**Background**
Municipalities and housing associations in cold regions clear footpaths, school yards and courtyards by hand before dawn. Their joint purchasing body will tender for a self-driving, tracked snow blower that does this unattended. Member workshops will maintain it.

**Goals**
- Clear fresh snow 250 mm deep in a strip at least 500 mm wide and wider than its own running gear.
- Throw snow 10 m to either side or ahead. Distance must be adjustable during work, and the throw must swing from side to side within 20 s.
- Run 1.5 hours per charge at a mean draw of 920 W, and clear 700 m² of 100 mm fresh snow in that time.
- Recharge within 3 hours without anyone plugging it in.
- Drive and hold on 30% slopes.
- Lift its intake at least 80 mm between jobs.

**Constraints**
- Power: the members' existing 36 V, 1,382 Wh pack, 196 x 140 x 250 mm, 10 kg, lifted out from above.
- Size: at most 800 mm wide for gates and 1,200 mm long for the storage bays.
- Mass: at most 110 kg. For van transport it must part into loads of at most 80 kg.
- Grips must bear twice the machine's weight.
- Safety: at a working speed of 0.3 m/s it stops within 50 mm of touching an upright obstacle. One stop button takes power from every drive.
- Environment: IP44, -25 to 45 °C, road salt and grit.
- A jammed stone may cost no more than a small part that is changed with hand tools.
- Wearing bearings and belts must be standard sizes.
- Volume: 2,000 a year.
- Price: at most 6,000 euros each without the battery, tooling included.

The designer's answer:

**What the snow and the slope ask for**

A 10 m throw from a chute that points 57 degrees above level needs √(10 x 9.81 / 0.91) = 10.4 m/s, before air drag. At 0.3 m/s, a 596 mm mouth in 250 mm of snow at 100 kg/m³ takes in 4.5 kg/s. A vaned wheel spends about m·v² on that. At a tip speed of 14.6 m/s this is 0.95 kW, so I choose a 1.5 kW blower motor. In 100 mm of snow the same sum gives 0.38 kW, which leaves room for the tracks within the 920 W mean.

On a 30% slope a 96 kg machine is pulled back by 942 N x 0.287 = 271 N.

**Throwing in two stages**

A single fast auger would be simpler. For 10.4 m/s at a radius of 105 mm it would have to turn at 945 rpm across the whole mouth, flinging grit with the snow. Instead, a slow auger gathers and an impeller throws.

The motor turns at 3,000 rpm. Driving the 216 mm impeller directly would give 34 m/s and need over five times the power. A belt on 50 and 116 mm pulleys brings it to 1,293 rpm and 14.6 m/s. The same shaft carries a two-start worm on a 20-tooth bronze wheel, which turns the auger at 129 rpm, so one motor does both jobs.

Each auger half is driven through a pin with two 3.5 mm waists. It breaks at about 2 x 9.6 mm² x 240 MPa x 10 mm = 46 N m. A stone costs a pin and its cotter.

**A carrier that balances a blower hung in front**

The track motors decide the carrier's width. Two in-line motors, 176 mm long each, don't fit end to end across a tub that is 244 mm wide inside. Right-angle worm gear motors lie fore and aft, and the 88 mm between their gearboxes takes the lifting actuator.

Each motor gives 34 N m. On the track's 99 mm pitch radius both together push 687 N, which leaves 416 N on the slope for snow and rolling. With power off, the motors' brakes hold 2 x 1.5 N m x 60 / 0.099 m = 1,800 N. The tracks rest on 2 x 130 x 400 mm, or 9 kPa.

The battery stands at the rear. Placed 300 mm further forward, its 10 kg would move the centre of mass 31 mm toward the front wheels, and I estimate it only 60 mm behind their axis.

For the same reason the auger housing is thin: 1.5 mm roof, 2 mm back and sides. Tabs in slots locate the sheets for welding.

**Lifting, floating and parting**

The blower swings on two 16 mm pivots, from 3 degrees down to 18 up, which raises the scraper by about 100 mm. A 2.5 kN self-locking actuator acts on an arm of 110 mm when lowered and 97 mm when raised, so it gives at least 242 N m. Even if the blower's estimated 34 kg all hung at the auger, 325 mm ahead, it would need 108 N m.

A rigid link would press the scraper into every bump. The actuator's rear pin therefore lies in a slot with 14 mm of travel, and the lowered blower rides on acetal skids.

Four 18 mm shafts carry the blower, and two slides lock it. One plug joins the electrics.

**Aiming without wires on the chute**

The chute turns through 200 degrees on a 64-tooth acetal ring, driven by a 14-tooth pinion on a worm gear motor. At 11 degrees a second, side to side takes 16 s.

A motor on the chute could tilt the deflector, but its wires would have to follow every turn in wet snow. The motor stays below and pulls the deflector down by a sheathed cable, and a spring pulls it up. The cable winds at a radius of 10 mm and its arm at the deflector is 68 to 77 mm, so the same type of motor serves both movements.

**Touching something gently**

The front rail slides 40 mm on four shoulder screws against two light springs. Three magnetic switches trip after 7 mm. I allow 9 mm until the brakes bite and 15 mm of sliding, 31 mm in all.

The stop button has two contacts. One drops the main contactor, which feeds blower and tracks. The other opens the 24 V supply of the actuator and both chute motors.

**Making 2,000 a year**

Press tools for the steelwork would be spread over few parts, so, but for the auger's pressed ribbons, it is laser-cut, bent and welded. The covers are moulded in ASA, which stands sun and frost, mostly with 3 mm walls, about 1.5 degrees of draft and rounded inside corners. Open edges lean about 3 degrees where the mould's halves shut beside them. Chute and deflector are HDPE, which stays tough in frost and sheds snow. The gear case is die-cast, then machined at its seats.

The grips are moulded too, but an 8 mm S355 ring runs through both and is screwed to the tub. I estimate 330 MPa in it at three times the machine's weight, so about 220 MPa at twice.

Motors, actuator, drivers, cameras and sensors are bought. So are the 6204, 6201 and 6004 bearings, the KFL004 flange units and the XPZ 600 belt.

**Cables**

Main current runs from the battery through a 125 A fuse and the contactor to a branch box, in short single cores. Three leads cross to the blower in a quarter-ellipse bow that takes up the pitch. The deflector's sheath has a loop for the chute's turn. There are no hoses.

**Building and servicing it**

Drives, actuator and battery walls go into the open tub first, then tray, electronics and covers, then the tracks. Gear case, augers and impeller are built as one unit and slid into the housing from the front. Belt, chute drive and covers follow. Then the blower goes onto the carrier and is plugged in; the hood behind the chute and the battery come last.

The battery lies under a hatch held by magnets, with a strap on two screws. Tray, steel ring and handle frame come off as one, with the tracks on.

**Check against the brief**

- Strip: met. The mouth is 596 mm wide, the running gear 572 mm.
- Depth: the mouth is 305 mm high; whether the blower's power lasts in 250 mm of snow is to be tested.
- Throw of 10 m: to be tested. Tip speed is 1.4 times the drag-free need.
- Aiming: met, 16 s, with the deflector moving during work.
- 1.5 hours at 920 W: met only by a new, warm pack, 1,382 / 920 = 1.5 h, with nothing spare for an aged pack, frost or the pack's heater. What these take must be measured, and the buyer asked which state of the pack counts.
- 700 m²: to be tested. With 50 mm overlap, 0.546 m x 0.3 m/s x 5,400 s = 884 m². Snow 250 mm deep will shorten the run.
- Recharge: to be tested. The coil under the belly gives 630 W, but at most 15 A, so 38.4 Ah / 15 A = 2.6 h before losses and tapering.
- 30% slope: push is sufficient, grip is to be tested, balance is missed. I estimate that it tips forward at 19 to 20 degrees, against the slope's 17. With the blower raised, braking downhill at more than 9.4 x (0.354 - 0.3) = 0.5 m/s² starts to tip it, and the stop that I allow the bumper takes 0.3² / (2 x 0.015) = 3 m/s². This is the price of a heavy blower ahead of short tracks. So tub and tracks must grow longer between blower and battery, for which 1,200 - 1,064 = 136 mm is free. How much it takes to brake downhill with the blower raised has to be worked out and tried; it adds mass.
- Intake lift: met, about 100 mm.
- Battery: met. The pack stands upright and lifts out from above.
- Size: met, 728 mm wide over the rail's side play both ways, 1,064 mm long. The longer tub and tracks may bring it to 1,200 mm, but no further.
- Mass: to be weighed, 96 kg, and about 102 kg by my sum of the pieces. That leaves 110 - 102 = 8 kg for the longer tub and tracks, the sensor for people and the chute's ball bearings. The separate loads, about 32 kg and 70 kg without these, are to be weighed too.
- Grips: to be tested. The blower's own are pockets in its ASA cover, without steel; what they bear has to be worked out.
- Stop on contact: missed for obstacles lower than 422 mm; to be tested for taller ones, 31 mm estimated on the level. Down a 30% slope the same grip misses the 50 mm: 3 / 9.81 = 0.31, of which the slope uses 0.3. Tracks with more grip have to be worked out. At its corners the rail leads the side covers by only about 28 mm, so they may touch too. The lower ones pass under the rail and are left to camera and radar. A fallen child lies lower than that, before an open auger, so a sensor rated for protecting people must stop tracks and auger before the mouth reaches a child or a low post. Which kind sees through flying snow has to be tested, and it adds cost.
- Stop button: met, all six drives.
- IP44 and temperature: to be tested. The blower motor is air-cooled and the electronics box has open cable ways, so the machine must not be hosed down. Salt and grit: to be tested; the worm shaft is bare steel where it crosses the snow, and its protection has to be worked out.
- Jammed stone: to be tested. The shear pins guard the auger; the impeller has none and relies on its belt slipping; whether that comes before a vane bends has to be worked out.
- Standard bearings and belt: met for the ball bearings and the belt; missed at the chute, which turns on a slide ring of our own, cut from acetal sheet. The plain bushes, 20 x 26 x 15 in the gear case and 16 x 18 x 7 at the pivots, must be checked against standard lengths. The chute must run on standard ball bearings instead; their room and sealing have to be worked out.
- Price: not costed; parts, labour and tooling must be added up before release. One motor for auger and impeller, one motor type for chute and deflector, and laser-cut steel with press tools only for the auger's ribbons serve it.

To the buyer: the model that follows doesn't yet have the longer tracks with more grip, the sensor for people or the chute's ball bearings. The first two hold up its release because someone could be hurt, the third because you ask for standard sizes.

design.py (build123d, millimetres) builds the pieces and their assembly, and ends with product, the parts list, where each made piece names the folder of its shop programs. Its other words: bodies: what moves as one, the first standing still; joins: how the copies of a body hold; joints: a tree, each at 0 in the pose drawn; stops: copies that meet at the end of a range; loops: pins that close a linkage; couples: gears, screws, belts and cables; springs: their two ends; cables: drawn only; order: each copy with the way it comes from, and how far; show: about six seconds of the product at work; bends: pressed aside as the other moves; yearly: how many are made in a year; spec: the ratings, loads, sizes and flows of such a product; drives: what moves each axis. Part 1 of 6:

FILE: design.py
"""Tracked two-stage snow blower robot. It drives toward -y, +x is its left, the floor is z = 0."""

import math
from functools import cache
from itertools import combinations

from build123d import *


# Mouldings
WALL = 3
DRAFT = 1.5
SHUT_OFF = 3  # the lean of an open edge, beside which a mould's halves shut on each other
INNER_R, ROOT_R = WALL / 2, WALL / 4  # the rounds in an inside corner and at the root of a rib or collar
GATE_ROOM = 1  # depth of the pocket that takes the stub of a neighbour's gate
GAP = 0.5  # seam between two covers
BOSS_D, PILOT_D = 8.5, 3.4  # for 4.2 thread-forming screws
SMALL_BOSS_D, SMALL_PILOT_D = 6, 2.3  # for 2.9 thread-forming screws
CLEAR = {3: 3.4, 4: 4.5, 5: 5.5, 6: 6.6, 8: 9, 10: 11, 12: 13}  # clearance holes by thread
WELD_HOLE, WELD_NUT_H = {4: 6, 5: 7, 6: 8}, {4: 2.7, 5: 3.2, 6: 4.2}  # for weld nuts to DIN 929
CLINCH_HOLE = 4.2  # for self-clinching M3 nuts
PITCH = {3: 0.5, 4: 0.7, 5: 0.8, 6: 1, 8: 1.25, 10: 1.5, 12: 1.75, 16: 2}
TIGHT = 0.02  # a bearing's bore in a housing is so much under size, its seat on a shaft half as much over
CENTRE_DEPTH, END_WASHER_T = 2.5, 3
SIDES = (1, -1)  # left, right

# Tracks
TRACK_X, TRACK_W = 218, 130
AXLE_Z, SPROCKET_Y, WHEELBASE = 112, 12, 400
IDLER_Y = SPROCKET_Y + WHEELBASE
WHEEL_R, BAND_T, CORD_W, CORD_T = 95, 8, 120, 1.5
TREAD_BARS, DRIVE_LUGS, SPROCKET_TEETH = 48, 32, 14
LUG_W, LUG_H = 33, 13
PLATE_X, PLATE_L, PLATE_H, PLATE_T = 281, 512, 110, 2
PLATE_SCREWS = [(y, AXLE_Z + z) for y in (75, 345) for z in (-35, 35)]

# Tub
TUB_X, TUB_T = 125, 3
TUB_FRONT, TUB_REAR, TUB_LOW, TUB_TOP = -48, 504, 50, 230
TUB_FLANGE = 24
GASKET_T, DECK_Z = 3, TUB_TOP + 2  # steel sleeves stop the tray when the foam is squeezed by a third
SLEEVE_D, SLEEVE_FLANGE, SLEEVE_TOP = 9, 15, DECK_Z + WALL + 1
DECK_SCREWS, CORE_SCREWS = ([(s * 110, y) for s in SIDES for y in places] for places in ((-30, 60, 135, 280, 352), (212, 486)))
TUB_DRAINS, TRAY_DRAINS, COAMING = [(0, -38), (0, 490)], [(s * 133, y) for s in SIDES for y in (110, 290, 455)], 4
BATTERY_Z, CRADLE_T, CRADLE_TOP = 61, 2, 215
BATTERY_W, BATTERY_L, BATTERY_H, BATTERY_Y = 196, 140, 250, 371
STRAP_Y, STRAP_W, STRAP_T, STRAP_END = 412, 24, 2, 122.5
STRAP_POST_X = 104.5, 100.5  # a post's web at its foot and at its head: it leans away from the fuse boxes' leads
STRAP_SCREWS = [(s * 113, STRAP_Y) for s in SIDES]
FLANGE_SCREWS = DECK_SCREWS + CORE_SCREWS + STRAP_SCREWS

# Carrier's covers
BELT_Z = 268  # where tray, covers, pods and handle frame meet
LID_X, LID_REAR, LID_CORNER, LID_LEAN = 148, 528, 90, math.tan(math.radians(DRAFT))
CROWN_Y, CROWN_Z, CROWN_R, LID_CHAMFER = 130, 387, 1500, 15
LID_NOSE = [(260, -8), (135, -8, 4), (122, 24, 14), (-122, 24, 14), (-135, -8, 4), (-260, -8), (-260, 600), (260, 600)]
HATCH_FRONT, HATCH_REAR = 281, 461
GRIP_Y, GRIP_Z, GRIP_TILT, GRIP_SHAPE = 396, 325, 10, [(-40, -9, 4), (40, -9, 4), (40, 9, 4), (-40, 9, 4)]  # a recessed pull in each side of the hatch
GUTTER_W, GUTTER_LIP, GUTTER_FLOOR, GUTTER_BACK = 14, 3.6, 9, 11.5  # under the hatch's ends; the last three lie so far below the lid's face
MAGNETS = [(s * 112, y, z) for y, z in ((HATCH_FRONT + 23, 365), (HATCH_REAR - 23, 343)) for s in SIDES]
FRONT_TABS = [(s * 159, y) for s in SIDES for y in (55, 186)]
TAB_ROOM = 122.5, HATCH_REAR - GUTTER_W - 4  # inner and rear edge of a rear tab
REAR_TABS, REAR_TOES = [(s * 129, 436) for s in SIDES], (-28, 28)  # the rear cap's screws lie under the hatch, its toes under the handle frame
LIGHT_STRIP = [(133, 16, 2), (141.5, 6, 2), (141.5, 118, 2), (133, 100, 2)]
LID_DIMPLE, DIMPLE_DEPTH = [(122, 140, 6), (122, 262, 9), (82, 250, 12), (86, 212, 20)], 2.5
LID_FACET = [(126, 34, 3), (126, 112, 5), (58, 226, 2), (84, 60, 8)]
BEACON_Y, BEACON_Z = 220, 382
BEACON_SHAPE = [(20, -13, 3), (20, 13, 3), (9, 25, 3), (-9, 25, 3), (-20, 13, 3), (-20, -13, 3), (-9, -25, 3), (9, -25, 3)]
STOP_Y, STOP_Z, STOP_NOTCH = 495, 318, (514, 304)  # fingers reach under the pad from behind, in the notch, to pull it up
PAD = [(29.5, -28, 0), (29.5, 37, 0), (28.5, -27, 31.5), (28.9, 36.4, 17)]
PAD_Z, PLUNGER_TOP, PAD_BRACKET_T, PAD_SCREWS = 6, 17, 2, [(s * 19, 5) for s in SIDES]
POD = [(149, 8, BELT_Z), (240, 70, BELT_Z), (240, 229, BELT_Z), (149, 229, BELT_Z), (238.5, 72, 316), (238.5, 227.5, 316), (150.5, 11.4, 316), (150.5, 227.5, 316),
       (222, 82, 335), (222, 205, 335), (151.1, 33.4, 335), (151.1, 205, 335)]
POD_SCREW, POD_WELL_Z = (174, 145), 318
ANTENNA_X, ANTENNA_Y, ANTENNA_FOOT, ANTENNA_TOP = 195, 181, 352, 508
POD_CAMERA_X, POD_CAMERA_Y, POD_CAMERA_Z = 240, 122, 295
POD_RIBS = [(227, POD_CAMERA_Y + 6 * k) for k in range(-4, 4)]  # a blind grille over the camera
FRAME_PLAN = [(240, 229.5, 7), (218, 448, 30), (142, 552, 30), (-142, 552, 30), (-218, 448, 30), (-240, 229.5, 7),
              (-204, 229.5, 7), (-185, 416, 20), (-149, 425, 7), (-149, 529, 91), (149, 529, 91), (149, 425, 7), (185, 416, 20), (204, 229.5, 7)]
FRAME_TOP, TAIL_END = 303, FRAME_PLAN[2][1]
FRAME_GATE, CAP_GATE = (0, TAIL_END - WALL), (REAR_TOES[1], LID_REAR)  # under the handle frame's rim and the rear cap's toe
FRAME_SCREWS = [(s * x, y) for s in SIDES for x, y in ((218, 270), (207, 375), (178, 448))]
FRAME_SEAM = [(204, 428), (209, 440), (163, 503), (141, 491)]
HAND_HOLE = [(149, 231, 6), (204, 231, 6), (185, 416, 20), (149, 425, 6)]
CORE_T = 8  # the steel ring that runs through both grips; three times the robot's weight bends it to about 330 MPa
CORE_Z, CORE_OUTSIDE, CORE_INSIDE = BELT_Z - CORE_T, [(233, 196, 8), (233, 229), (209.5, 444, 20), (156, 498, 8)], [(208.5, 227, 10), (189.3, 418, 24), (146, 474, 20)]
TRAY = [(147, -3, BELT_Z), (238, 70, BELT_Z), (238, 229, BELT_Z), (216, 447, BELT_Z), (174, 503.5, BELT_Z), (237.5, 70.2, 258), (237.5, 229, 258), (215.5, 446.9, 258),
        (140, 2, DECK_Z), (143, 60, DECK_Z), (143, 440, DECK_Z), (130, 502.5, DECK_Z)]
TAIL_LEDGE = [(176, 501.5), (141.5, 551, 29), (-141.5, 551, 29), (-176, 501.5)]  # shuts the handle frame's channel from below
NOSE_LID = [(-TUB_X, TUB_FRONT, 4), (TUB_X, TUB_FRONT, 4), (TUB_X, 40), (-TUB_X, 40)]
TAIL = [(152, TUB_REAR, 264.5), (118, TUB_REAR, 76), (150, 530, 263.8), (135, 550, 263.3), (115, 534, 80), (104, 550, 92)]
TAIL_FACE = 550
TAIL_PANEL = [(-122, 254, 8), (-95, 106, 12), (95, 106, 12), (122, 254, 8), (98, 254, 6), (88, 244, 6), (-88, 244, 6), (-98, 254, 6)]
PANEL_GATE = (0, 180)  # a pocket in the rear cover takes its stub
PANEL_NOTCH, BUTTON_Z = [(-24, 100), (24, 100), (18, 132, 4), (-18, 132, 4)], 119  # the on-off button lies in the notch
TAIL_SCREWS = [(s * x, z) for s in SIDES for x, z in ((62, 135), (70, 205))]
PANEL_SCREWS = [(s * x, z) for s in SIDES for x, z in ((84, 118), (108, 242))]
TAIL_LAMP_ALONG, TAIL_LAMP_Z = 62, 283

# Blower module
MOUTH_X, MOUTH_Z = 298, 305  # half the clearing width, intake height
SIDE_T, HOUSING_T, ROOF_T = 2, 2, 1.5  # thin, because all of it hangs ahead of the tracks
SIDE_X, ROOF_Z = MOUTH_X + SIDE_T, MOUTH_Z + ROOF_T
TAB_L, TAB_PLAY = 16, 0.15  # tabs in slots locate the housing's sheets for welding
FASCIA_Y, FASCIA_BACK = -467, -446
RIDGE_X, RIDGE_Z, SHOULDER_Z, CREST_Z = 152, 398, 358, 420
COVER_X, COVER_Z, COVER_LOW = SIDE_X - GAP, 334, 12
SLOPE = [(-430, RIDGE_Z), (-262, COVER_Z)]  # carries the yellow hatch
FASCIA = [(COVER_X, FASCIA_BACK, MOUTH_Z), (COVER_X, FASCIA_BACK, SHOULDER_Z + 1), (RIDGE_X, FASCIA_BACK, RIDGE_Z + 1), (COVER_X, FASCIA_Y, MOUTH_Z + 1), (COVER_X, FASCIA_Y, SHOULDER_Z), (RIDGE_X, FASCIA_Y, RIDGE_Z)]
CREST = [(156, FASCIA_BACK, CREST_Z), (156, FASCIA_BACK, 360), (155, -463, CREST_Z - 1), (155, -463, 361)]
COVER_FRONT = [(RIDGE_X, FASCIA_BACK + GAP, RIDGE_Z), (RIDGE_X, *SLOPE[0]), (RIDGE_X, *SLOPE[1]), (COVER_X, FASCIA_BACK + GAP, SHOULDER_Z), (COVER_X, -430, SHOULDER_Z), (COVER_X, -298, 307.7),
               (COVER_X, -209, 222), (160, -122, 262), (COVER_X, -202, COVER_LOW), (160, -113.7, COVER_LOW), (COVER_X, FASCIA_BACK + GAP, COVER_LOW)]
COVER_DECK = [(160, -290, COVER_Z), (160, -114, COVER_Z), (169, -290, COVER_LOW), (169, -106, COVER_LOW), (160, -300, COVER_LOW)]
COVER_CREST = [(155, FASCIA_BACK + GAP, CREST_Z), (155, -432, CREST_Z), (157, -426, 360), (157, FASCIA_BACK + GAP, 360)]
GRIP_POCKET = [(287, -276, 8), (287, -232, 8), (212, -184, 8), (212, -240, 8)]
GRIP_WINDOW = [(205, 150, 10), (280, 150, 10), (280, 192, 10), (205, 212, 10)]
BAY_X = 134  # half width of the belt bay
COVER_WELLS = [(s * 122, y) for s in SIDES for y in (-414, -300)]
COVER_SCREWS = [(-47, -222), (140, -238)]
SERVICE_OPENING = [(-104, -412, 10), (104, -412, 10), (104, -302, 10), (-104, -302, 10)]
SERVICE_COAMING = 7  # melt water that creeps under the hatch runs round it
BONNET_TAIL = -277.5  # the hatch's slope ends in a land here, not in a feather edge
BONNET_SCREWS, BONNET_SEAT = [(s * 120, -350) for s in SIDES], 374
SIDE_OUTLINE = [(FASCIA_Y, 290, 30), (-462, 270, 30), (-460, 100, 120), (-430, 6, 45), (-200, 6, 10), (-206, 224, 15), (-297, 311, 30), (-416, 359, 30), (FASCIA_Y, 359, 12)]
SIDE_DEPTH, INSET_T = 14, 2
INSET_OUTLINE = [(-442, 273, 4), (-383, 96, 12), (-297, 15, 4), (-259, 15, 4), (-258, 174, 10), (-378, 273, 10)]
INSET_GATE = (-335, 160)  # a hole in the side cover takes its stub
SIDE_SCREWS = [(-447, 215), (-444, 140), (-428, 70), (-223, 195), (-223, 45)]
LAMP_WINDOW = [(102, 352, 7), (228, 352, 6), (228, 366, 6), (122, 388, 20), (102, 386, 7)]
LAMP_X, LAMP_Z, LAMP_TILT, LAMP_SPAN, LED_PITCH, LEDS = 164, 365, 4, 146, 25, 4
LAMP_BOARD_Y = -451
EYE_X, EYE_Z, EYE_EARS, EYE_SEAT = 56, 361, 26, -456
CAMERA_D, RADAR_D, EYE_RING = 40, 32, 45
FASCIA_SCREWS = [(x, 326) for x in (-260, -110, 110, 260)]
HOOD = [(136, -113.5, 272), (136, -70, 272), (114, -38, 272), (134, -111.5, 345), (134, -70.5, 345), (112.9, -39.8, 345), (112, -111.1, 362), (112, -72, 362), (100, -54, 362)]
HOOD_SCREWS, HOOD_WINDOW = [(s * 88, -62) for s in SIDES], [(48, 296, 2), (66, 296, 2), (66, 324, 2), (48, 324, 2)]

# Bumper
RAIL_PLAN = [(360, -319, 14), (316, -319, 14), (316, -452, 50), (-316, -452, 50), (-316, -319, 14), (-360, -319, 14), (-360, -500, 95), (-170, -510, 300), (170, -510, 300), (360, -500, 95)]
RAIL_LOW, RAIL_STEP, RAIL_TOP = 422, 433, 452
BUMPER_TRAVEL = 40  # at the 0.3 m/s that it drives with the blower on: 7 until a switch trips, 9 until the brakes bite, 15 sliding on snow
RAIL_X, RAIL_GUIDES, RAIL_SHOULDER = 346, (-409, -381), 5
RAIL_SLOT = 14  # 4 of play each way for a blow from the side or on one corner, and for the 2.5 that the rail shrinks in frost
RAIL_SPRING_X, RAIL_SPRING_Z, RAIL_TAB_Y, RAIL_ANCHOR_Y = 328, 430, -424, -334
CREST_SENSORS, CREST_SENSOR_Y, RAIL_MAGNET_Y = (130, 0, -130), -454, -457  # each switch opens as its magnet leaves
POST_FRONT, POST_REAR, POST_LOW, POST_T = -422, -366, 297, 3
POST_X = SIDE_X + SIDE_DEPTH
POST_SCREWS = [(-403, 334), (-380, 320)]
TRIM_TOP = 414
TRIM_SCREWS = [(-391, 360), (-391, 385)]

# Chute
CHUTE_X, CHUTE_Y, CHUTE_Z = 50, -170, 349
THROAT_R, CHUTE_R, CHUTE_BEND, CHUTE_SWEEP, FLARE = 52, 56, 540, 33, 2
CHUTE_DRAW = 15  # degrees above level, the way it leaves its mould
FLANGE_R, FLANGE_T, FLANGE_BOLT_R = 70, 4, 63
CHUTE_LIP = [(25, 0), (30, 100), (81, 256)]
CHUTE_BOLTS, DIVERTER_BOLTS = (90, 150, 210, 270), (30, 330)  # degrees
HINGE_OUT, HINGE_UP, HINGE_D = 14, 4, 6
DEFLECTOR_SIDE = [(0, -8), (76, -12, 4), (76, 16, 100), (72, 54, 14), (38, 82, 30), (0, 82)]  # its lower edge leans, as the mould's halves shut beside it
BRACKET_T, BRACKET_EYE, BRACKET_SCREWS = 2, (12, 48), [(-9, 9), (9, 9)]  # the spring's brackets stand high enough for it to clear the hinge when folded
BRACKET_BACK, BRACKET_UP = 5.8, 46  # degrees before the chute's end, and height on the deflector
DEFLECTOR_T = 4  # its wall, which the spring's bracket bends
DEFLECTOR_R, CHEEK_BOLT = 39, (225, 66)  # the round between back and cheek; angle and height of the bolt on the right one
CABLE_EYE, SHEATH_STOP = (66, CHUTE_R + 12, 40), (90, CHUTE_R + 8, -130)  # from the hinge; the cable keeps an arm of 68 to 77
CHUTE_DECK, CHUTE_DECK_T = 331, 4  # top of the steel deck
RING_MODULE, RING_TEETH, PINION_TEETH, GEAR_W, TOOTH_W = 2.5, 64, 14, 10, 8  # the pinion's and the ring's width come last; the ring's roots bear 27 MPa
RING_SHIFT, PINION_SHIFT, PINION_TIP = -0.1, 0.3, 20.5
RING_STOPS = (15.5, 55.5)  # counted in teeth: webs over two tooth gaps stop the pinion just past the chute's range
PINION_ANGLE, RETAINER_R, RETAINER_BOLT_R, RETAINER_BOLTS = 110, 86.5, 93, (40, 140, 212, 328)
DRUM_AT, DRUM_R, SHEATH_Z = (-27, -78), 10, 352
SHEATH_Y = DRUM_AT[1] + DRUM_R
WORM_MOTOR_HOLES = [(x, y) for x in (-35, 13) for y in (-15, 15)]  # of the 58 x 40 worm gear motor

# Running gear
GEARBOX_W, GEARBOX_BOLT_R, TRACK_MOTOR_Z = 78, 37.5, AXLE_Z + 40
SQUARE = (45, 135, 225, 315)
HUB_FLANGE, HUB_BEARINGS, HUB_END = 8, (2, 39), 63  # heights from the tub's wall
WHEEL_W, WHEEL_GAP, WHEEL_WEB, WHEEL_BORE, WHEEL_BOLT_R, WHEEL_BOLTS = 38, 17, 4, 56, 37.5, (0, 120, 240)
SPROCKET_BOLTS = [360 * k / SPROCKET_TEETH for k in range(SPROCKET_TEETH)]  # one hole a tooth in the hub, every second in a half: the teeth line up however it is fitted
FRAME_IN, FRAME_T, FRAME_HIGH = 44, 4, 165
FRAME_BOLTS = [(135, 140), (285, 146), (215, 75)]
SLIDE_T, SLIDE_SCREWS = 12, [(y, 39) for y in (135, 212, 289)]
YOKE_T, YOKE_Y, TENSION_Y, TENSION_T, SPACER_L = 3, 299, 252, 10, 17
YOKE_SHIM = 1.5  # chosen at assembly to fill the welded frame
YOKE_X = FRAME_IN - YOKE_SHIM
COIL_SCREWS = [(s * 80, y) for s in SIDES for y in (75, 245)]
COIL_WIRE = (0, 230)
CRADLE_SCREWS = [(s * 70, BATTERY_Y - e * 40) for e in SIDES for s in SIDES]

# Pitch frame and coupling
PIVOT_Y, PIVOT_Z, PITCH_RANGE = -25, 205, [-3, 18]
PLATE_6, PITCH_Y, CHEEK_X = 6, -84, TUB_X + 2
ACTUATOR_Z, ACTUATOR_BASE, ACTUATOR_EYE, LUG_X, LUG_EYE = 95, 139, -67, 9, 10.25
FLOAT = 14  # slot for the actuator's rear pin: lowered, the blower rides on its skids from -3 to 4 degrees
CROSS_Y = 203
COUPLING_X, COUPLING_Z, COUPLING_D = 100, (85, 215), 18
LOCK_T, LOCK_SHIM, LOCK_TRAVEL, LOCK_GUIDES = 3, 0.5, 14, (128, 166)
SHOULDER_D, SHOULDER_L, SHOULDER_THREAD, SHOULDER_THREAD_L = 8, 4, 6, 11  # of the screws that guide the locks
WAVE_WASHER = 8.2, 14, 0.15  # under their heads, 1.08 high when free; it presses the lock through a shim that bridges the slot
STANDOFFS = [(s * x, z) for s in SIDES for x, z in ((62, 82), (52, 244))]
SOCKET_AT, SOCKET_D, PLUG_OUTLET = (24, 265), 40, 24

# Auger, impeller and their drive
AUGER_Y, AUGER_Z, AUGER_R, RIBBON_W, RIBBON_T = -350, 118, 105, 28, 3
RIBBON_PITCH, RIBBON_SWEEP, RIBBON_START, RIBBON_PHASE = 345, 240, 46, (22, 80)
SPOKES, SPOKE_T, SHEAR_X, TUBE_START, TUBE_D = (54, 160, 264), 3, 95, 39, 26.9
BACK_Y, FLOOR_Z, FLOOR_ANGLE, FLOOR_L, ROOF_KNEE, WING_Z, TONGUE_X = -232, 36, 19.5, 84, -335, 205, 135
SCRAPER_SCREWS, SKID_SCREWS = (-250, -125, 0, 125, 250), [(-420, 30), (-375, 30)]
WORM_MODULE, WORM_STARTS, WORM_D, WHEEL_TEETH, WORM_L = 3, 2, 24, 20, 44
LEAD_ANGLE = math.degrees(math.asin(WORM_MODULE * WORM_STARTS / WORM_D))
WORM_LEAD = math.pi * WORM_D * math.tan(math.radians(LEAD_ANGLE))
WORM_Z = 43  # above the auger's axis
IMPELLER_Z, IMPELLER_R, CUP_R, VANES = AUGER_Z + WORM_Z, 108, 111, (20, 140, 260)
CUP_BACK, BACK_PLATE_T, DUCT_X, IMPELLER_PIN_Y = -124, 3, -4.5, -197
CASE_FACE, CASE_BOSS, CASE_ROOM, CASE_BOLT_R, CASE_BOLTS = 28, 38, 72, 44, (20, 160, 230, 310)
WORM_BEARINGS, CASE_MOUTH = (-46, 36), 62  # along the worm from the auger's axis
STAY_Y, STAY_SCREWS = -424, (0, 16)
FLANGE_HOLES, FLANGE_FOOT, GRUB_Z = (-35.5, 35.5), 8, 19.5  # of the flange bearing unit KFL004
FILLER_AT = 26, 190  # radius and angle on the gear case's cover
MOTOR_AT, MOTOR_BOLT_R, BELT_Y, PULLEYS = (-102, 284), 35, -108, (50, 116)
MOTOR_ANGLE = math.degrees(math.atan2(MOTOR_AT[1] - IMPELLER_Z, MOTOR_AT[0]))
ROLLER_AT, ROLLER_D, ROLLER_TRAVEL = (-79.4, 205), 40, (-14, 10)  # on the belt's slack run; it takes up belts from 591 to 610 long
ROLLER_STUDS, ROLLER_SLIDE_T = [(-96, 146), (-96, 170)], 3
GUARD_T = 2  # of the belt guard
WIRE_HOLES, POWER_HOLE = [(-32, 316.5), (124, 316.5)], (123, 284)  # through back plate and housing

# Electrics
BOX_X, BOX_FRONT, BOX_REAR, BOX_Z, BOX_H, BOX_T = 100, 52, 242, BELT_Z + 1, 56, 1.5
BOX_SCREWS = [(s * x, y) for s in SIDES for x, y in ((62, 60), (82, 186))]
WIRE_WAYS, LEADS_X, LEAD_Z = (268, 465), (-50, -74, -98), 251  # the module's signal lead and its two power leads
CONTROL_BOARD, CONTROL_AT = (130, 70), (0, 202)
BLOWER_BOARD_AT, BOARD_LIFT, BOARD_T = (0, -314), 8, 1.6
BOARD_HOLES = [(s * 60, e * 30) for s in SIDES for e in SIDES]
# Cased units with two screw ears: width, length over the ears, height; and where each lies
UNITS = {"Track driver": (88, 140, 36), "Converter": (64, 80, 30), "Charger": (64, 64, 26), "Contactor": (46, 74, 48), "Fuse box": (38, 90, 40), "Branch box": (38, 90, 40),
         "Computer": (76, 104, 36), "RTK receiver": (50, 90, 18), "Blower driver": (58, 190, 34)}
DRIVERS_AT = [(s * 50, 128) for s in SIDES]
REAR_UNITS_AT = {"Converter": (28, 175), "Charger": (10, 92), "Contactor": (-30, 170)}
FUSES_AT, FUSE_Z = {"Fuse box": (121, 352), "Branch box": (-121, 352)}, 260  # under the battery's hatch
COMPUTER_AT, RECEIVER_AT = (0, 104), (0, 120)  # in the electronics box and on its lid
AERIAL_Y, AERIAL_Z = 200, 348  # flat radio antennas inside the front cover
BLOWER_DRIVER_AT = (0, -381)
BLOWER_BOARD_HOLES = [(BLOWER_BOARD_AT[0] + u, BLOWER_BOARD_AT[1] + v) for u, v in BOARD_HOLES]
# Where the plugs sit on the two boards
CONTROL_PLUGS = {"supply": (-46, 26), "contactor": (-30, 26), "drivers": (-10, 26), "stop": (18, 26), "actuator": (44, 26), "beacon": (-48, -26), "module": (-30, -26), "computer": (-6, -26), "strips": (14, -26), "tail lamps": (40, -26)}
BLOWER_PLUGS = {"supply": (10, 26), "chute": (-16, 26), "deflector": (-42, 26), "lamps": (-44, -26), "camera": (-24, -26), "bumper": (-1, -26), "radar": (22, -26), "driver": (43, -26)}


# ---------------------------------------------------------------- shapes that many pieces use

def polar(r, degrees, u=0, v=0):
    return u + r * math.cos(math.radians(degrees)), v + r * math.sin(math.radians(degrees))


def neighbours(corners):
    """Each corner with its radius and the unit ways to the corner before and after it."""
    points = [Vector(c[0], c[1]) for c in corners]
    for k, (corner, p) in enumerate(zip(corners, points)):
        yield p, corner[2] if len(corner) > 2 else 0, (points[k - 1] - p).normalized(), (points[(k + 1) % len(points)] - p).normalized()


def outline(corners, plane=Plane.XY):
    """A face through corners (u, v) or (u, v, radius)."""
    ends, edges = [], []
    for p, r, back, on in neighbours(corners):
        half = math.radians(back.get_angle(on)) / 2
        ends.append((p + back * (r / math.tan(half)), p + on * (r / math.tan(half))))
        if r:
            edges.append(Edge.make_three_point_arc(ends[-1][0], p + (back + on).normalized() * (r / math.sin(half) - r), ends[-1][1]))
        edges.append(len(ends))
    edges = [Edge.make_line(ends[e - 1][1], ends[e % len(ends)][0]) if isinstance(e, int) else e for e in edges]
    return plane.location * Face(Wire(edges))


def inset(corners, d):
    """The corners of the outline that runs d further in."""
    turn = math.copysign(1, sum(a[0] * b[1] - a[1] * b[0] for a, b in zip(corners, corners[1:] + corners[:1])))
    moved = []
    for p, r, back, on in neighbours(corners):
        convex = math.copysign(1, on.cross(back).Z * turn)
        q = p + (back + on).normalized() * (convex * d / math.sin(math.radians(back.get_angle(on)) / 2))
        moved.append((q.X, q.Y, max(r - convex * d, 0.5) if r else 0))
    return moved


def flipped(corners, side=-1):
    return [(side * c[0], *c[1:]) for c in corners]


def both_halves(corners):
    return corners + flipped(corners)[::-1]


def oblong(u0, v0, u1, v1, r=0):
    return [(u0, v0, r), (u1, v0, r), (u1, v1, r), (u0, v1, r)]


def stack(corners, levels, plane=Plane.XY):
    """A solid through one outline, set in by d at each level (height, d)."""
    return Solid.make_loft([outline(inset(corners, d), plane.offset(h)).outer_wire() for h, d in levels], ruled=True)


def prism(corners, h0, h1, d=0, draft=DRAFT, plane=Plane.XY):
    """An outline, set in by d at h0, that narrows by its draft toward h1."""
    return stack(corners, [(h0, d), (h1, d + abs(h1 - h0) * math.tan(math.radians(draft)))], plane)


def block(x0, x1, y0, y1, z0, z1):
    return Solid.make_box(abs(x1 - x0), abs(y1 - y0), abs(z1 - z0), Plane((min(x0, x1), min(y0, y1), min(z0, z1))))


def peg(at, d, h0, h1, draft=0.0, plane=Plane.XY):
    """A round solid, d across at h0, that widens by its draft toward h1."""
    start = Plane(plane.from_local_coords((at[0], at[1], h0)), x_dir=plane.x_dir, z_dir=plane.z_dir * math.copysign(1, h1 - h0))
    if not draft:
        return Solid.make_cylinder(d / 2, abs(h1 - h0), start)
    return Solid.make_cone(d / 2, d / 2 + abs(h1 - h0) * math.tan(math.radians(draft)), abs(h1 - h0), start)


def boss(at, tip, root, d=BOSS_D, pilot=PILOT_D, plane=Plane.XY, seat=5):
    """A cored screw boss; its hole is straight for the length of its seat and drawn from there on."""
    knee = tip + math.copysign(seat, root - tip)
    return peg(at, d, tip, root, 0.75, plane).cut(peg(at, pilot, tip, knee, 0, plane), peg(at, pilot, knee, root, -0.55, plane))


def turned(profile, axis=Axis.Z):
    """A solid of revolution from corners (radius, height)."""
    return Solid.revolve(outline(profile, Plane.XZ), 360, axis)


def facet_planes(corners):
    """Outward normal and distance of each flat face round the corner points."""
    points, planes = [Vector(c) for c in corners], []
    for a, b, c in sorted(combinations(points, 3), key=lambda t: -(t[1] - t[0]).cross(t[2] - t[0]).length):
        normal = (b - a).cross(c - a)
        for n in (normal.normalized(), -normal.normalized()) if normal.length > 1 else ():
            if all(n.dot(p - a) < 0.05 for p in points) and all(n.get_angle(m) > 1 for m, _ in planes):
                planes.append((n, n.dot(a)))
    return planes


@cache
def facet_core(corners, radius, open_to):
    core = block(-900, 900, -900, 900, -900, 900)
    planes = facet_planes(corners)
    mouths = [(n, d) for n, d in planes if any(n.get_angle(Vector(way)) < 0.5 for way in open_to)]
    for n, d in planes:
        core = core.split(Plane(n * (d - radius + (radius + 8) * ((n, d) in mouths)), z_dir=n), Keep.BOTTOM)
    return core, mouths


def faceted(corners, radius, wall=0, open_to=(), twin=True):
    """A body with flat facets and round edges through its corner points (and their mirror images), or with wall the room in it.
    It is cut square where it is open, and a room runs on past there."""
    core, mouths = facet_core(tuple(corners + flipped(corners) * twin), radius, tuple(open_to))
    solid = core.offset_3d([], radius - wall, kind=Kind.ARC)
    for n, d in mouths:
        solid = solid.split(Plane(n * (d + wall), z_dir=n), Keep.BOTTOM)
    return solid


def creases(solid, hollow=False):
    """The edges that stand out sharply, or with hollow those in sharp inside corners."""
    sides = {}
    for face in solid.faces():
        for edge in face.edges():
            sides.setdefault(edge, []).append((face, edge))
    found = []
    for (a, edge), (b, _) in (pair for pair in sides.values() if len(pair) == 2):
        n, m = a.normal_at(edge @ 0.5), b.normal_at(edge @ 0.5)
        if n.get_angle(m) > 25 and (n.cross(m).dot(edge % 0.5) < 0) == hollow:
            found.append(edge)
    return found


def eased(solid, where, hollow=False, r=INNER_R):
    """A solid with those of its creases rounded whose middle passes a test."""
    return solid.solid().fillet(r, [edge for edge in creases(solid, hollow) if where(edge @ 0.5)])


def stacked_shell(corners, levels, wall, plane=Plane.XY):
    """A stack, or with wall the room in it, whose corners and creases are rounded."""
    if not wall:
        return stack(corners, levels, plane)
    room = stack([(u, v, max(r, levels[-1][1] + INNER_R + 0.5)) for u, v, r in corners], levels, plane)
    return eased(room, lambda p: plane.to_local_coords(p).Z > levels[0][0] + 1)


def drilled(part, holes):
    """A moulding with the holes (place, way, diameter, depth) that are drilled in a jig."""
    with BuildPart() as piece:
        add(part)
        add([Solid.make_cylinder(d / 2, depth, Plane(at, z_dir=way)) for at, way, d, depth in holes], mode=Mode.SUBTRACT)
    return piece.part


def band(path, t, radius):
    """The corners of a bent sheet's section, from its middle line and inside radius."""
    sides = [[], []]
    for k, (p, _, back, on) in enumerate(neighbours(path)):
        back, on = -on if k == 0 else back, -back if k == len(path) - 1 else on
        normal = Vector(UP).cross(on - back).normalized()
        reach = t / 2 / normal.dot(Vector(UP).cross(on))
        for corners, s in zip(sides, SIDES):
            q = p + normal * (s * reach)
            corners.append((q.X, q.Y, 0 if k in (0, len(path) - 1) else radius + t * (s * on.cross(back).Z < 0)))
    return sides[0] + sides[1][::-1]


def slab(corners, h0, h1, plane=Plane.XY):
    return Solid.extrude(outline(corners, plane.offset(h0)), plane.z_dir * (h1 - h0))


def holes(points, d, h0, h1, plane=Plane.XY):
    return [peg(at, d, h0, h1, 0, plane) for at in points]


def slot(a, b, d, h0, h1, plane=Plane.XY):
    on = (Vector(b) - Vector(a)).normalized() * (d / 2)
    a, b, side = Vector(a), Vector(b), Vector(UP).cross(on)
    rim = Wire([Edge.make_line(a + side, b + side), Edge.make_three_point_arc(b + side, b + on, b - side), Edge.make_line(b - side, a - side), Edge.make_three_point_arc(a - side, a - on, a + side)])
    return Solid.extrude(plane.offset(h0).location * Face(rim), plane.z_dir * (h1 - h0))


def circle_of(r, angles, u=0, v=0):
    return [polar(r, a, u, v) for a in angles]


def stepped(start, steps, c=0.5, bore=False):
    """Corners (radius, height) of a turned outside or bore from its steps (diameter, up to height); edges that stand out are chamfered."""
    way, points = -1 if bore else 1, []
    for k, (d, end) in enumerate(steps):
        begin = steps[k - 1][1] if k else start
        rise = [way * (d - steps[n][0]) / 2 if 0 <= n < len(steps) else 2 * c for n in (k - 1, k + 1)]
        low, high = (min(c, max(v, 0) / 3) if v < 2 * c else c for v in rise)
        points += [(d / 2 - way * low, begin)] * (low > 0) + [(d / 2, begin + low), (d / 2, end - high)] + [(d / 2 - way * high, end)] * (high > 0)
    return points


def lathe_body(outside, inside=None):
    return turned(outside + (inside or [(0, outside[0][1]), (0, outside[-1][1])])[::-1])


def tapped(at, way, d, depth):
    """A blind tapped hole with its tap drill running on to a point."""
    core, tip = (d - PITCH[d]) / 2, depth + 3 * PITCH[d]
    return Plane(at, z_dir=way).location * turned([(0, 0), (d / 2, 0), (d / 2, depth), (core, depth), (core, tip), (0, tip + 0.6 * core)])


def centre_hole(z, way):
    """For the lathe's tailstock, in the end of a shaft along z."""
    return Plane((0, 0, z), z_dir=way).location * turned([(0, 0), (CENTRE_DEPTH * math.tan(math.radians(30)), 0), (0, CENTRE_DEPTH)])


def involute_gear(module, teeth, backlash=0.1, helix=0, tip=None, shift=0):
    """The outline of a 20 degree gear, with a tooth on +x."""
    pitch_r = module * teeth / 2 / math.cos(math.radians(helix))
    pressure = math.atan(math.tan(math.radians(20)) / math.cos(math.radians(helix)))
    base, root, tip = pitch_r * math.cos(pressure), pitch_r + (shift - 1.25) * module, tip or pitch_r + (shift + 1) * module
    roll = lambda r: math.tan(a := math.acos(min(base / r, 1))) - a
    half = lambda r: math.degrees(math.pi / 2 / teeth + (shift * module * math.tan(pressure) - backlash / 2) / pitch_r + roll(pitch_r) - roll(r)) + 0.3 * (r < base)
    first = max(base, root)
    middle, edges = first + 0.45 * (tip - first), []
    for k in range(teeth):
        at = lambda r, s, n=k: polar(r, 360 * n / teeth + s * half(r))
        for s in (-1, 1):
            edges.append(Edge.make_three_point_arc(at(first, s), at(middle, s), at(tip, s)))
            edges += [Edge.make_line(at(root, s), at(first, s))] if first > root else []
        edges += [Edge.make_line(at(tip, -1), at(tip, 1)), Edge.make_line(at(root, 1), at(root, -1, k + 1))]
    return Face(Wire(edges))


def handed(part, side):
    """The left piece, or its mirror image for the right."""
    return part if side > 0 else part.mirror(Plane.YZ)


UP, DOWN, LEFT, RIGHT, REAR, FRONT = (0, 0, 1), (0, 0, -1), (1, 0, 0), (-1, 0, 0), (0, 1, 0), (0, -1, 0)
ACROSS = Plane.YZ  # sketches in (y, z), heights along +x
FACING = Plane.XZ  # sketches in (x, z), heights along -y
BONNET_UP = Vector(0, SLOPE[0][1] - SLOPE[1][1], SLOPE[1][0] - SLOPE[0][0]).normalized()
PINION_AT = polar(RING_MODULE * ((RING_TEETH + PINION_TEETH) / 2 + RING_SHIFT + PINION_SHIFT), PINION_ANGLE, CHUTE_X, CHUTE_Y)


# ---------------------------------------------------------------- carrier's covers

@cache
def lid_skin(wall=0, draft=DRAFT):
    """The crowned lid as one body; front cover, battery hatch and rear cap are cut from it."""
    plan = [(-LID_X, -60), (LID_X, -60), (LID_X, LID_REAR, LID_CORNER), (-LID_X, LID_REAR, LID_CORNER)]
    crown = Pos(0, CROWN_Y, CROWN_Z - CROWN_R) * Rot(0, 90, 0) * Solid.make_sphere(CROWN_R - wall)
    lid = (prism(plan, BELT_Z - wall, CROWN_Z + 10, wall - wall * (math.tan(math.radians(draft)) - LID_LEAN), draft) & crown).solid()
    lid = lid.chamfer(LID_CHAMFER - 0.6 * wall, None, [e for e in lid.faces().filter_by(GeomType.SPHERE)[0].edges() if e.center().Y > -40])
    if wall >= WALL:  # out of sight, the chamfer's creases are rounded
        lid = eased(lid, lambda p: p.Y > -40 and p.Z > BELT_Z + 1, r=WALL)
    nose = [(u, v, *[max(r, 3 * WALL * (wall == WALL)) for r in round_]) for u, v, *round_ in LID_NOSE]
    lid = (lid & prism(nose, BELT_Z - 5, CROWN_Z + 15, wall)).solid()
    return eased(lid, lambda p: p.Z > BELT_Z) if wall == WALL else lid


def lid_length(y0, y1):
    return block(-200, 200, y0, y1, BELT_Z, CROWN_Z + 20)


def lid_tab(at, root):
    """A screw tab that stands out from the lid's rim, hidden by a pod."""
    plane = Plane((*at, BELT_Z), x_dir=Vector(at) - Vector(root), z_dir=UP)
    length = (Vector(at) - Vector(root)).length
    return prism([(-length, -7), (7, -7, 6), (7, 7, 6), (-length, 7)], 0, WALL, plane=plane).cut(peg(at, CLEAR[4], BELT_Z, BELT_Z + WALL))


def gutter(y, way):
    """It runs under one seam of the hatch and down both sides to the tray's drains, and carries two magnets."""
    lean = 0.01 * (CROWN_Z - BELT_Z)
    between = lambda *edges: slab([(y + way * u, z) for u, z in zip(edges, (CROWN_Z, CROWN_Z, BELT_Z, BELT_Z))], -200, 200, ACROSS)
    end_wall = lid_skin(WALL / 2) & between(-GAP - WALL, -GAP, -GAP, lean - GAP - WALL)
    trough = (lid_skin(GUTTER_LIP) & between(-GAP - 1, GUTTER_W - lean, GUTTER_W, -GAP - 1)).cut(between(-GAP, GUTTER_W - lean - 2, GUTTER_W - 2 * lean - 2, lean - GAP).cut(lid_skin(GUTTER_FLOOR, SHUT_OFF)))
    cups = [at for at in MAGNETS if abs(at[1] - y) < 2 * GUTTER_W]
    channel = eased(end_wall.fuse(trough).cut(lid_skin(GUTTER_BACK, SHUT_OFF)), lambda p: way * (p.Y - y) > -GAP + 0.01 and p.Z > BELT_Z + 5, hollow=True)
    ears = [slot((u, v), (u, y + way * (GUTTER_W + 3)), 13, z - 5.5, z) & between(GUTTER_W - lean - 1, 40, 40, GUTTER_W - lean - 1) for u, v, z in cups]
    return channel.fuse(*ears).cut(*[peg((u, v), 10.1, z - 3, z) for u, v, z in cups])


def beacon_seat(wall=0):
    return Pos(0, BEACON_Y) * prism(BEACON_SHAPE, BEACON_Z - wall, CROWN_Z + 5, -1 - 0.7 * wall, -20)


@cache
def front_cover_skin(wall=0):
    dimples = [prism(flipped(LID_DIMPLE, s), 370, CROWN_Z + 1, 3 - wall, -24).cut(lid_skin(DIMPLE_DEPTH + wall)) for s in SIDES]
    return lid_skin(wall).cut(beacon_seat(wall), *dimples)


def make_front_cover():
    with BuildPart() as cover:
        add(front_cover_skin())
        add(front_cover_skin(WALL), mode=Mode.SUBTRACT)
        add(lid_length(-20, HATCH_FRONT - GAP), mode=Mode.INTERSECT)
        add([prism(flipped(LID_FACET, s), CROWN_Z + 1, 340, draft=1).cut(lid_skin(0.8)) for s in SIDES], mode=Mode.SUBTRACT)
        add([prism(flipped(LIGHT_STRIP, s), 350, CROWN_Z, draft=-1) for s in SIDES], mode=Mode.SUBTRACT)
        add(peg((0, BEACON_Y), 12.5, BEACON_Z - 5, BEACON_Z + 1), mode=Mode.SUBTRACT)
        add([lid_tab((x, y), (math.copysign(LID_X - 1.5, x), y)) for x, y in FRONT_TABS])
        add(gutter(HATCH_FRONT, 1))
        fillet([edge for edge in creases(cover.part, hollow=True) if HATCH_FRONT - 2 * WALL < edge.center().Y < HATCH_FRONT - 2 * GAP], INNER_R)  # behind the gutter's end wall
    return cover.part


def make_light_strip(side=1):
    with BuildPart() as strip:
        add(prism(LIGHT_STRIP, 350, CROWN_Z, 0.1, draft=-1))
        add(prism(oblong(0, 0, LIGHT_STRIP[1][0] - GAP, CROWN_Y), 350, CROWN_Z, 0.1, draft=-1), mode=Mode.INTERSECT)  # the seam outside it takes the gate's stub, and the adhesive fills it
        add(lid_skin(), mode=Mode.INTERSECT)
        add(lid_skin(WALL), mode=Mode.SUBTRACT)
    return handed(strip.part, side)


def pull_place(side):
    """On the hatch's outer face."""
    out = Vector(side, 0, LID_LEAN).normalized()
    return Plane((side * (LID_X - LID_LEAN * (GRIP_Z - BELT_Z)), GRIP_Y, GRIP_Z), x_dir=Vector(REAR).rotate(Axis((0, 0, 0), out), -side * GRIP_TILT), z_dir=out)


def pull_window(side, length=2):
    return prism(GRIP_SHAPE, -WALL - 1, length, draft=-2.5, plane=pull_place(side))


def make_battery_hatch():
    cups = [peg((x, y), 13, z, CROWN_Z, 0.75).cut(peg((x, y), 10.1, z, z + 3), peg((x, y), 8.4, z + 3, CROWN_Z, -0.75)) for x, y, z in MAGNETS]
    with BuildPart() as hatch:
        add(lid_skin())
        add(lid_skin(WALL).cut(*cups), mode=Mode.SUBTRACT)
        add(lid_length(HATCH_FRONT, HATCH_REAR), mode=Mode.INTERSECT)
        add([pull_window(s) for s in SIDES], mode=Mode.SUBTRACT)
    return hatch.part


def stop_well(wall=0):
    """It drains to the rear, through the notch."""
    (y, z), lean = STOP_NOTCH, math.tan(math.radians(2))
    well = prism(oblong(-31, HATCH_REAR + 4.6, 31, LID_REAR + 20, 8), z - wall, CROWN_Z, (STOP_Z - z + wall) * lean - wall, -2)
    return well.cut(slab([(400, STOP_Z - wall), (y - wall - 0.5, STOP_Z - wall), (y - wall, z - 5), (400, z - 5)], -50, 50, ACROSS))


def rear_cap_skin(wall=0):
    return lid_skin(wall).cut(stop_well(wall))


def make_rear_cap():
    foot, (inner, rear) = HATCH_REAR - GUTTER_W, TAB_ROOM
    tabs = [prism(flipped([(inner, y - 7, 5), (142.5, y - 7, 5), (142.5, foot + 1), (136.5, foot + 1), (136.5, rear), (inner, rear, 5)], math.copysign(1, x)), BELT_Z, BELT_Z + WALL) for x, y in REAR_TABS]
    with BuildPart() as cap:
        add(eased(rear_cap_skin(), lambda p: round(p.Z, 3) in (STOP_Z, STOP_NOTCH[1]), hollow=True))
        add(rear_cap_skin(WALL), mode=Mode.SUBTRACT)
        add(lid_length(HATCH_REAR + GAP, LID_REAR + 10), mode=Mode.INTERSECT)
        add([gutter(HATCH_REAR, -1), *tabs, *[prism(oblong(x - 6, LID_REAR - 2, x + 6, LID_REAR + 3.6), BELT_Z, BELT_Z + WALL) for x in REAR_TOES]])
        add(holes(REAR_TABS, CLEAR[4], BELT_Z, BELT_Z + WALL) + [peg((0, STOP_Y), 22.3, STOP_Z - 5, STOP_Z + 1)], mode=Mode.SUBTRACT)  # the standard 22 mm panel hole
        fillet([edge for edge in creases(cap.part, hollow=True) if edge.length > 30 and (edge @ 0.5).Y > HATCH_REAR + 1.5 * GAP], 0.4 * WALL)  # behind the gutter's end wall, and round the well
    return cap.part


PAD_LEAN = (PAD[1][1] - PAD[3][1]) / PAD[3][2]
PAD_REAR = Plane(Vector(0, *PAD[1][1:]), x_dir=LEFT, z_dir=(0, 1, PAD_LEAN))  # its y runs down the pad's rear face


def stop_pad_skin(wall=0):
    return faceted(PAD, 5, wall, [DOWN])


def pad_holes():
    return [(PAD_REAR.from_local_coords((u, -v)), -PAD_REAR.z_dir, CLEAR[3], 5) for u, v in PAD_SCREWS]


def pad_moulding():
    with BuildPart() as pad:
        add(stop_pad_skin())
        add(stop_pad_skin(2.5).cut(boss((0, 0), PLUNGER_TOP + PAD_BRACKET_T - PAD_Z, 30, 13, 9.5, seat=1)), mode=Mode.SUBTRACT)  # it bears on the bracket
    return pad.part


def make_stop_pad():
    return drilled(pad_moulding(), pad_holes())


def make_pad_bracket():
    """Screwed on the switch's plunger, it carries the pad by its rear face."""
    z, middle = PLUNGER_TOP + PAD_BRACKET_T / 2 - PAD_Z, PAD_REAR.offset(-2.5 - PAD_BRACKET_T / 2)
    foot = middle.from_local_coords((0, -1))
    with BuildPart() as bracket:
        add(slab(band([(-9, z), (foot.Y - (z - foot.Z) * PAD_LEAN, z), (foot.Y, foot.Z)], PAD_BRACKET_T, 2), -24, 24, ACROSS))
        add(slab(both_halves([(9, -9, 4), (24, 24, 4), (24, 40)]), 0, 20), mode=Mode.INTERSECT)
        add([peg((0, 0), CLEAR[4], z - 2, z + 2), *holes([(u, -v) for u, v in PAD_SCREWS], 3, -2, 2, middle)], mode=Mode.SUBTRACT)
    return bracket.part


def pod_skin(wall=0):
    turret = peg((ANTENNA_X, ANTENNA_Y), 30 - 2 * wall, ANTENNA_FOOT - wall, 325, 12)
    return faceted(POD, 6, wall, [DOWN], twin=False).fuse(turret).cut(peg(POD_SCREW, 11 + 2 * wall, POD_WELL_Z + WALL - wall, 345, DRAFT))


def pod_window(x0, x1):
    return prism(oblong(POD_CAMERA_Y - 34, POD_CAMERA_Z - 14, POD_CAMERA_Y + 34, POD_CAMERA_Z + 14, 4), x0, x1, draft=-1, plane=ACROSS)


def pod_notches():
    """Over the front cover's tabs."""
    return [prism(oblong(140, y - 8, 160, y + 8), BELT_Z, BELT_Z + 3.5, draft=3) for _, y in FRONT_TABS[:2]]


def make_pod(side=1):
    with BuildPart() as pod:
        add(pod_skin())
        add(pod_skin(WALL), mode=Mode.SUBTRACT)
        add(pod_window(POD_CAMERA_X - 8, POD_CAMERA_X + 2), mode=Mode.SUBTRACT)
        add([peg(POD_SCREW, CLEAR[5], 310, 325), peg((ANTENNA_X, ANTENNA_Y), 12.5, 340, 355)], mode=Mode.SUBTRACT)
        add(pod_notches(), mode=Mode.SUBTRACT)
        add([prism(oblong(x, y + 1, x + 7, y + 5), 316, 336, draft=-1).cut(faceted(POD, 6, 1, [DOWN], twin=False)) for x, y in POD_RIBS], mode=Mode.SUBTRACT)
        fillet([edge for edge in creases(pod.part, hollow=True) if edge.length > 50], INNER_R)  # round the turret and the screw's well
    return handed(pod.part, side)


@cache
def frame_skin(wall=0):
    return stacked_shell(FRAME_PLAN, [(BELT_Z - wall, wall), (FRAME_TOP - 6 - 0.4 * wall, wall + 0.8), (FRAME_TOP - wall, 6 + 0.4 * wall)], wall)

def frame_notches():
    """Over the rear cap's toes."""
    return [prism(oblong(x - 7, LID_REAR - 2, x + 7, LID_REAR + 6), BELT_Z, BELT_Z + WALL + 0.2, draft=3) for x in REAR_TOES]


def frame_moulding():
    with BuildPart() as frame:
        add(frame_skin())
        add(frame_skin(WALL).cut(*[boss(at, BELT_Z, FRAME_TOP) for at in FRAME_SCREWS]), mode=Mode.SUBTRACT)
        add(frame_notches(), mode=Mode.SUBTRACT)
        for seam in (flipped(FRAME_SEAM, s) for s in SIDES):
            add(slab(band(seam, 1.2, 3), FRAME_TOP - 0.6, FRAME_TOP), mode=Mode.SUBTRACT)
    return frame.part


POD_SCREWS = [(s * POD_SCREW[0], POD_SCREW[1]) for s in SIDES]


@cache
def tray_skin(wall=0):
    tray = faceted(TRAY, 6, wall, [UP]) & prism(LID_NOSE, BELT_Z + 5, DECK_Z - 5, wall, 0.6)
    holes = [prism(flipped(HAND_HOLE, s), BELT_Z + 5, DECK_Z - 5, -wall, -1) for s in SIDES]
    wells = [peg(at, 11 + 2 * wall, z - WALL + wall, DECK_Z - 5, DRAFT) for places, z in ((FRAME_SCREWS, CORE_Z), (POD_SCREWS, BELT_Z)) for at in places]
    return tray.cut(*holes, *wells)


def over_nose():
    """The room above the nose's lid."""
    return prism(NOSE_LID, DECK_Z + WALL - 0.2, BELT_Z + 1, draft=-SHUT_OFF - 1)


def gate_pockets():
    """In the tail's ledge, under the handle frame's and the rear cap's gate."""
    return [prism(oblong(x - 5, y - 4, x + 5, y + 6, 1), BELT_Z - GATE_ROOM, BELT_Z, draft=-SHUT_OFF) for x, y in (FRAME_GATE, CAP_GATE)]


def tray_moulding():
    posts = [boss(at, BELT_Z, DECK_Z) for at in FRONT_TABS + REAR_TABS] + [boss(at, BOX_Z, DECK_Z) for at in BOX_SCREWS] + [boss(at, FUSE_Z, DECK_Z) for name, middle in FUSES_AT.items() for at in ears(name, middle)]
    x, y, floor = BATTERY_W / 2 + 2, BATTERY_L / 2 + 2, DECK_Z + WALL
    openings = [oblong(-x, BATTERY_Y - y, x, BATTERY_Y + y, 4)] + [oblong(-85, way - 12, 85, way + 12, 8) for way in WIRE_WAYS]
    room = eased(tray_skin(WALL), lambda p: p.Y < NOSE_LID[2][1] and p.Z < BELT_Z)
    room = eased(room, lambda p: p.Z < BELT_Z and p.Y > NOSE_LID[2][1], r=ROOT_R)  # round the hand holes and the screws' wells
    with BuildPart() as tray:
        add(tray_skin())
        add([prism(NOSE_LID, DECK_Z + WALL, DECK_Z), prism(TAIL_LEDGE, BELT_Z, BELT_Z - WALL)])
        add(prism(LID_NOSE, DECK_Z + 1, BELT_Z, -0.33, 0.6) & over_nose())  # above the nose's lid the wall is drawn upward
        add(holes(BOX_SCREWS, 2 * BOSS_D, BELT_Z, BOX_Z))  # the box stands clear of the handles' core
        add(room.cut(*posts), mode=Mode.SUBTRACT)
        add([prism(shape, floor, floor + COAMING, -2.5) for shape in openings])
        on_floor = [edge for edge in creases(tray.part, hollow=True) if abs(edge.center().Z - floor) < 0.01 and edge.geom_type == GeomType.LINE and abs(edge.center().X) < TUB_X - 15]
        fillet(on_floor, ROOT_R)  # the coamings, and the nose's lid
        fillet([edge for edge in creases(tray.part, hollow=True) if edge.length > 2 * TUB_X], INNER_R)  # under the tail's ledge
        add([peg(at, SLEEVE_FLANGE + 0.2, floor, floor + COAMING, 1) for at in DECK_SCREWS], mode=Mode.SUBTRACT)  # the sleeves' flanges lie flat
        add([stack(shape, [(DECK_Z, 0), (floor, 0), (floor + COAMING, -0.1)]) for shape in openings], mode=Mode.SUBTRACT)
        add(gate_pockets(), mode=Mode.SUBTRACT)
        add(holes(FLANGE_SCREWS, SLEEVE_D + 2, DECK_Z, floor) + holes(TRAY_DRAINS, 6, DECK_Z, floor), mode=Mode.SUBTRACT)  # the tray grows more than the tub
        add(holes(FRAME_SCREWS, CLEAR[5], CORE_Z - 4, CORE_Z + 1) + holes(POD_SCREWS, CLEAR[5], BELT_Z - 4, BELT_Z + 1), mode=Mode.SUBTRACT)
    return tray.part


def tray_holes():
    return [(Vector(x, 22, LEAD_Z), Vector(REAR), 16.5, 10) for x in LEADS_X]


FRAME_LEAN = 0.8 / (FRAME_TOP - 6 - BELT_Z)
REAR_CAMERA = Plane((0, TAIL_END - FRAME_LEAN * (TAIL_LAMP_Z - BELT_Z), TAIL_LAMP_Z), x_dir=LEFT, z_dir=(0, 1, FRAME_LEAN))


def frame_holes():
    return [(place.origin, -place.z_dir, d, 6) for place, d in ((tail_lamp_place(1), 6), (tail_lamp_place(-1), 6), (REAR_CAMERA, 12.5))]


def make_body_tray():
    return drilled(tray_moulding(), tray_holes())


def make_handle_frame():
    return drilled(frame_moulding(), frame_holes())


def make_handle_core():
    """Its holes leave room for the plastic to shrink in frost."""
    with BuildPart() as core:
        add(slab(both_halves(CORE_OUTSIDE), CORE_Z, BELT_Z))
        add([slab(both_halves(CORE_INSIDE), CORE_Z, BELT_Z), *holes(CORE_SCREWS + FRAME_SCREWS, 5.8, CORE_Z, BELT_Z)], mode=Mode.SUBTRACT)
    return core.part


def tail_lamp_place(side):
    """On the handle frame's slanted corner."""
    (x0, y0, _), (x1, y1, _) = FRAME_PLAN[1:3]
    along = Vector(side * (x1 - x0), y1 - y0).normalized()
    out = Vector(side * along.Y, -side * along.X)
    return Plane(Vector(side * x0, y0, TAIL_LAMP_Z) + along * TAIL_LAMP_ALONG - out * FRAME_LEAN * (TAIL_LAMP_Z - BELT_Z), x_dir=along, z_dir=out + Vector(0, 0, FRAME_LEAN))


def tail_skin(wall=0):
    wells = [peg(at, 11 + 2 * wall, -TUB_REAR - WALL + wall, -TAIL_FACE - 5, DRAFT, FACING) for at in TAIL_SCREWS]
    return faceted(TAIL, 6, wall, [FRONT]).cut(prism(TAIL_PANEL, 2.5 + wall - TAIL_FACE, -TAIL_FACE - 2, -wall, -3, FACING), *wells)


def make_rear_cover():
    with BuildPart() as cover:
        add(tail_skin())
        add(tail_skin(WALL).cut(*[peg(at, SMALL_BOSS_D, 11.5 - TAIL_FACE, 4 - TAIL_FACE, 0.75, FACING) for at in PANEL_SCREWS]), mode=Mode.SUBTRACT)
        add(holes(TAIL_SCREWS, CLEAR[5], -TUB_REAR, -TUB_REAR - 4, FACING) + holes(PANEL_SCREWS, SMALL_PILOT_D, 12 - TAIL_FACE, -TAIL_FACE, FACING), mode=Mode.SUBTRACT)
        add(peg(PANEL_GATE, 9, 2.5 + GATE_ROOM - TAIL_FACE, -TAIL_FACE, 5, FACING), mode=Mode.SUBTRACT)
        add(peg((0, BUTTON_Z), 16.2, 6 - TAIL_FACE, -TAIL_FACE, 0, FACING), mode=Mode.SUBTRACT)
        fillet([edge for edge in creases(cover.part, hollow=True) if edge.length > 50 and edge.center().Y < TAIL_FACE - WALL + 0.1], INNER_R)  # round the wells and behind the panel's recess
    return cover.part
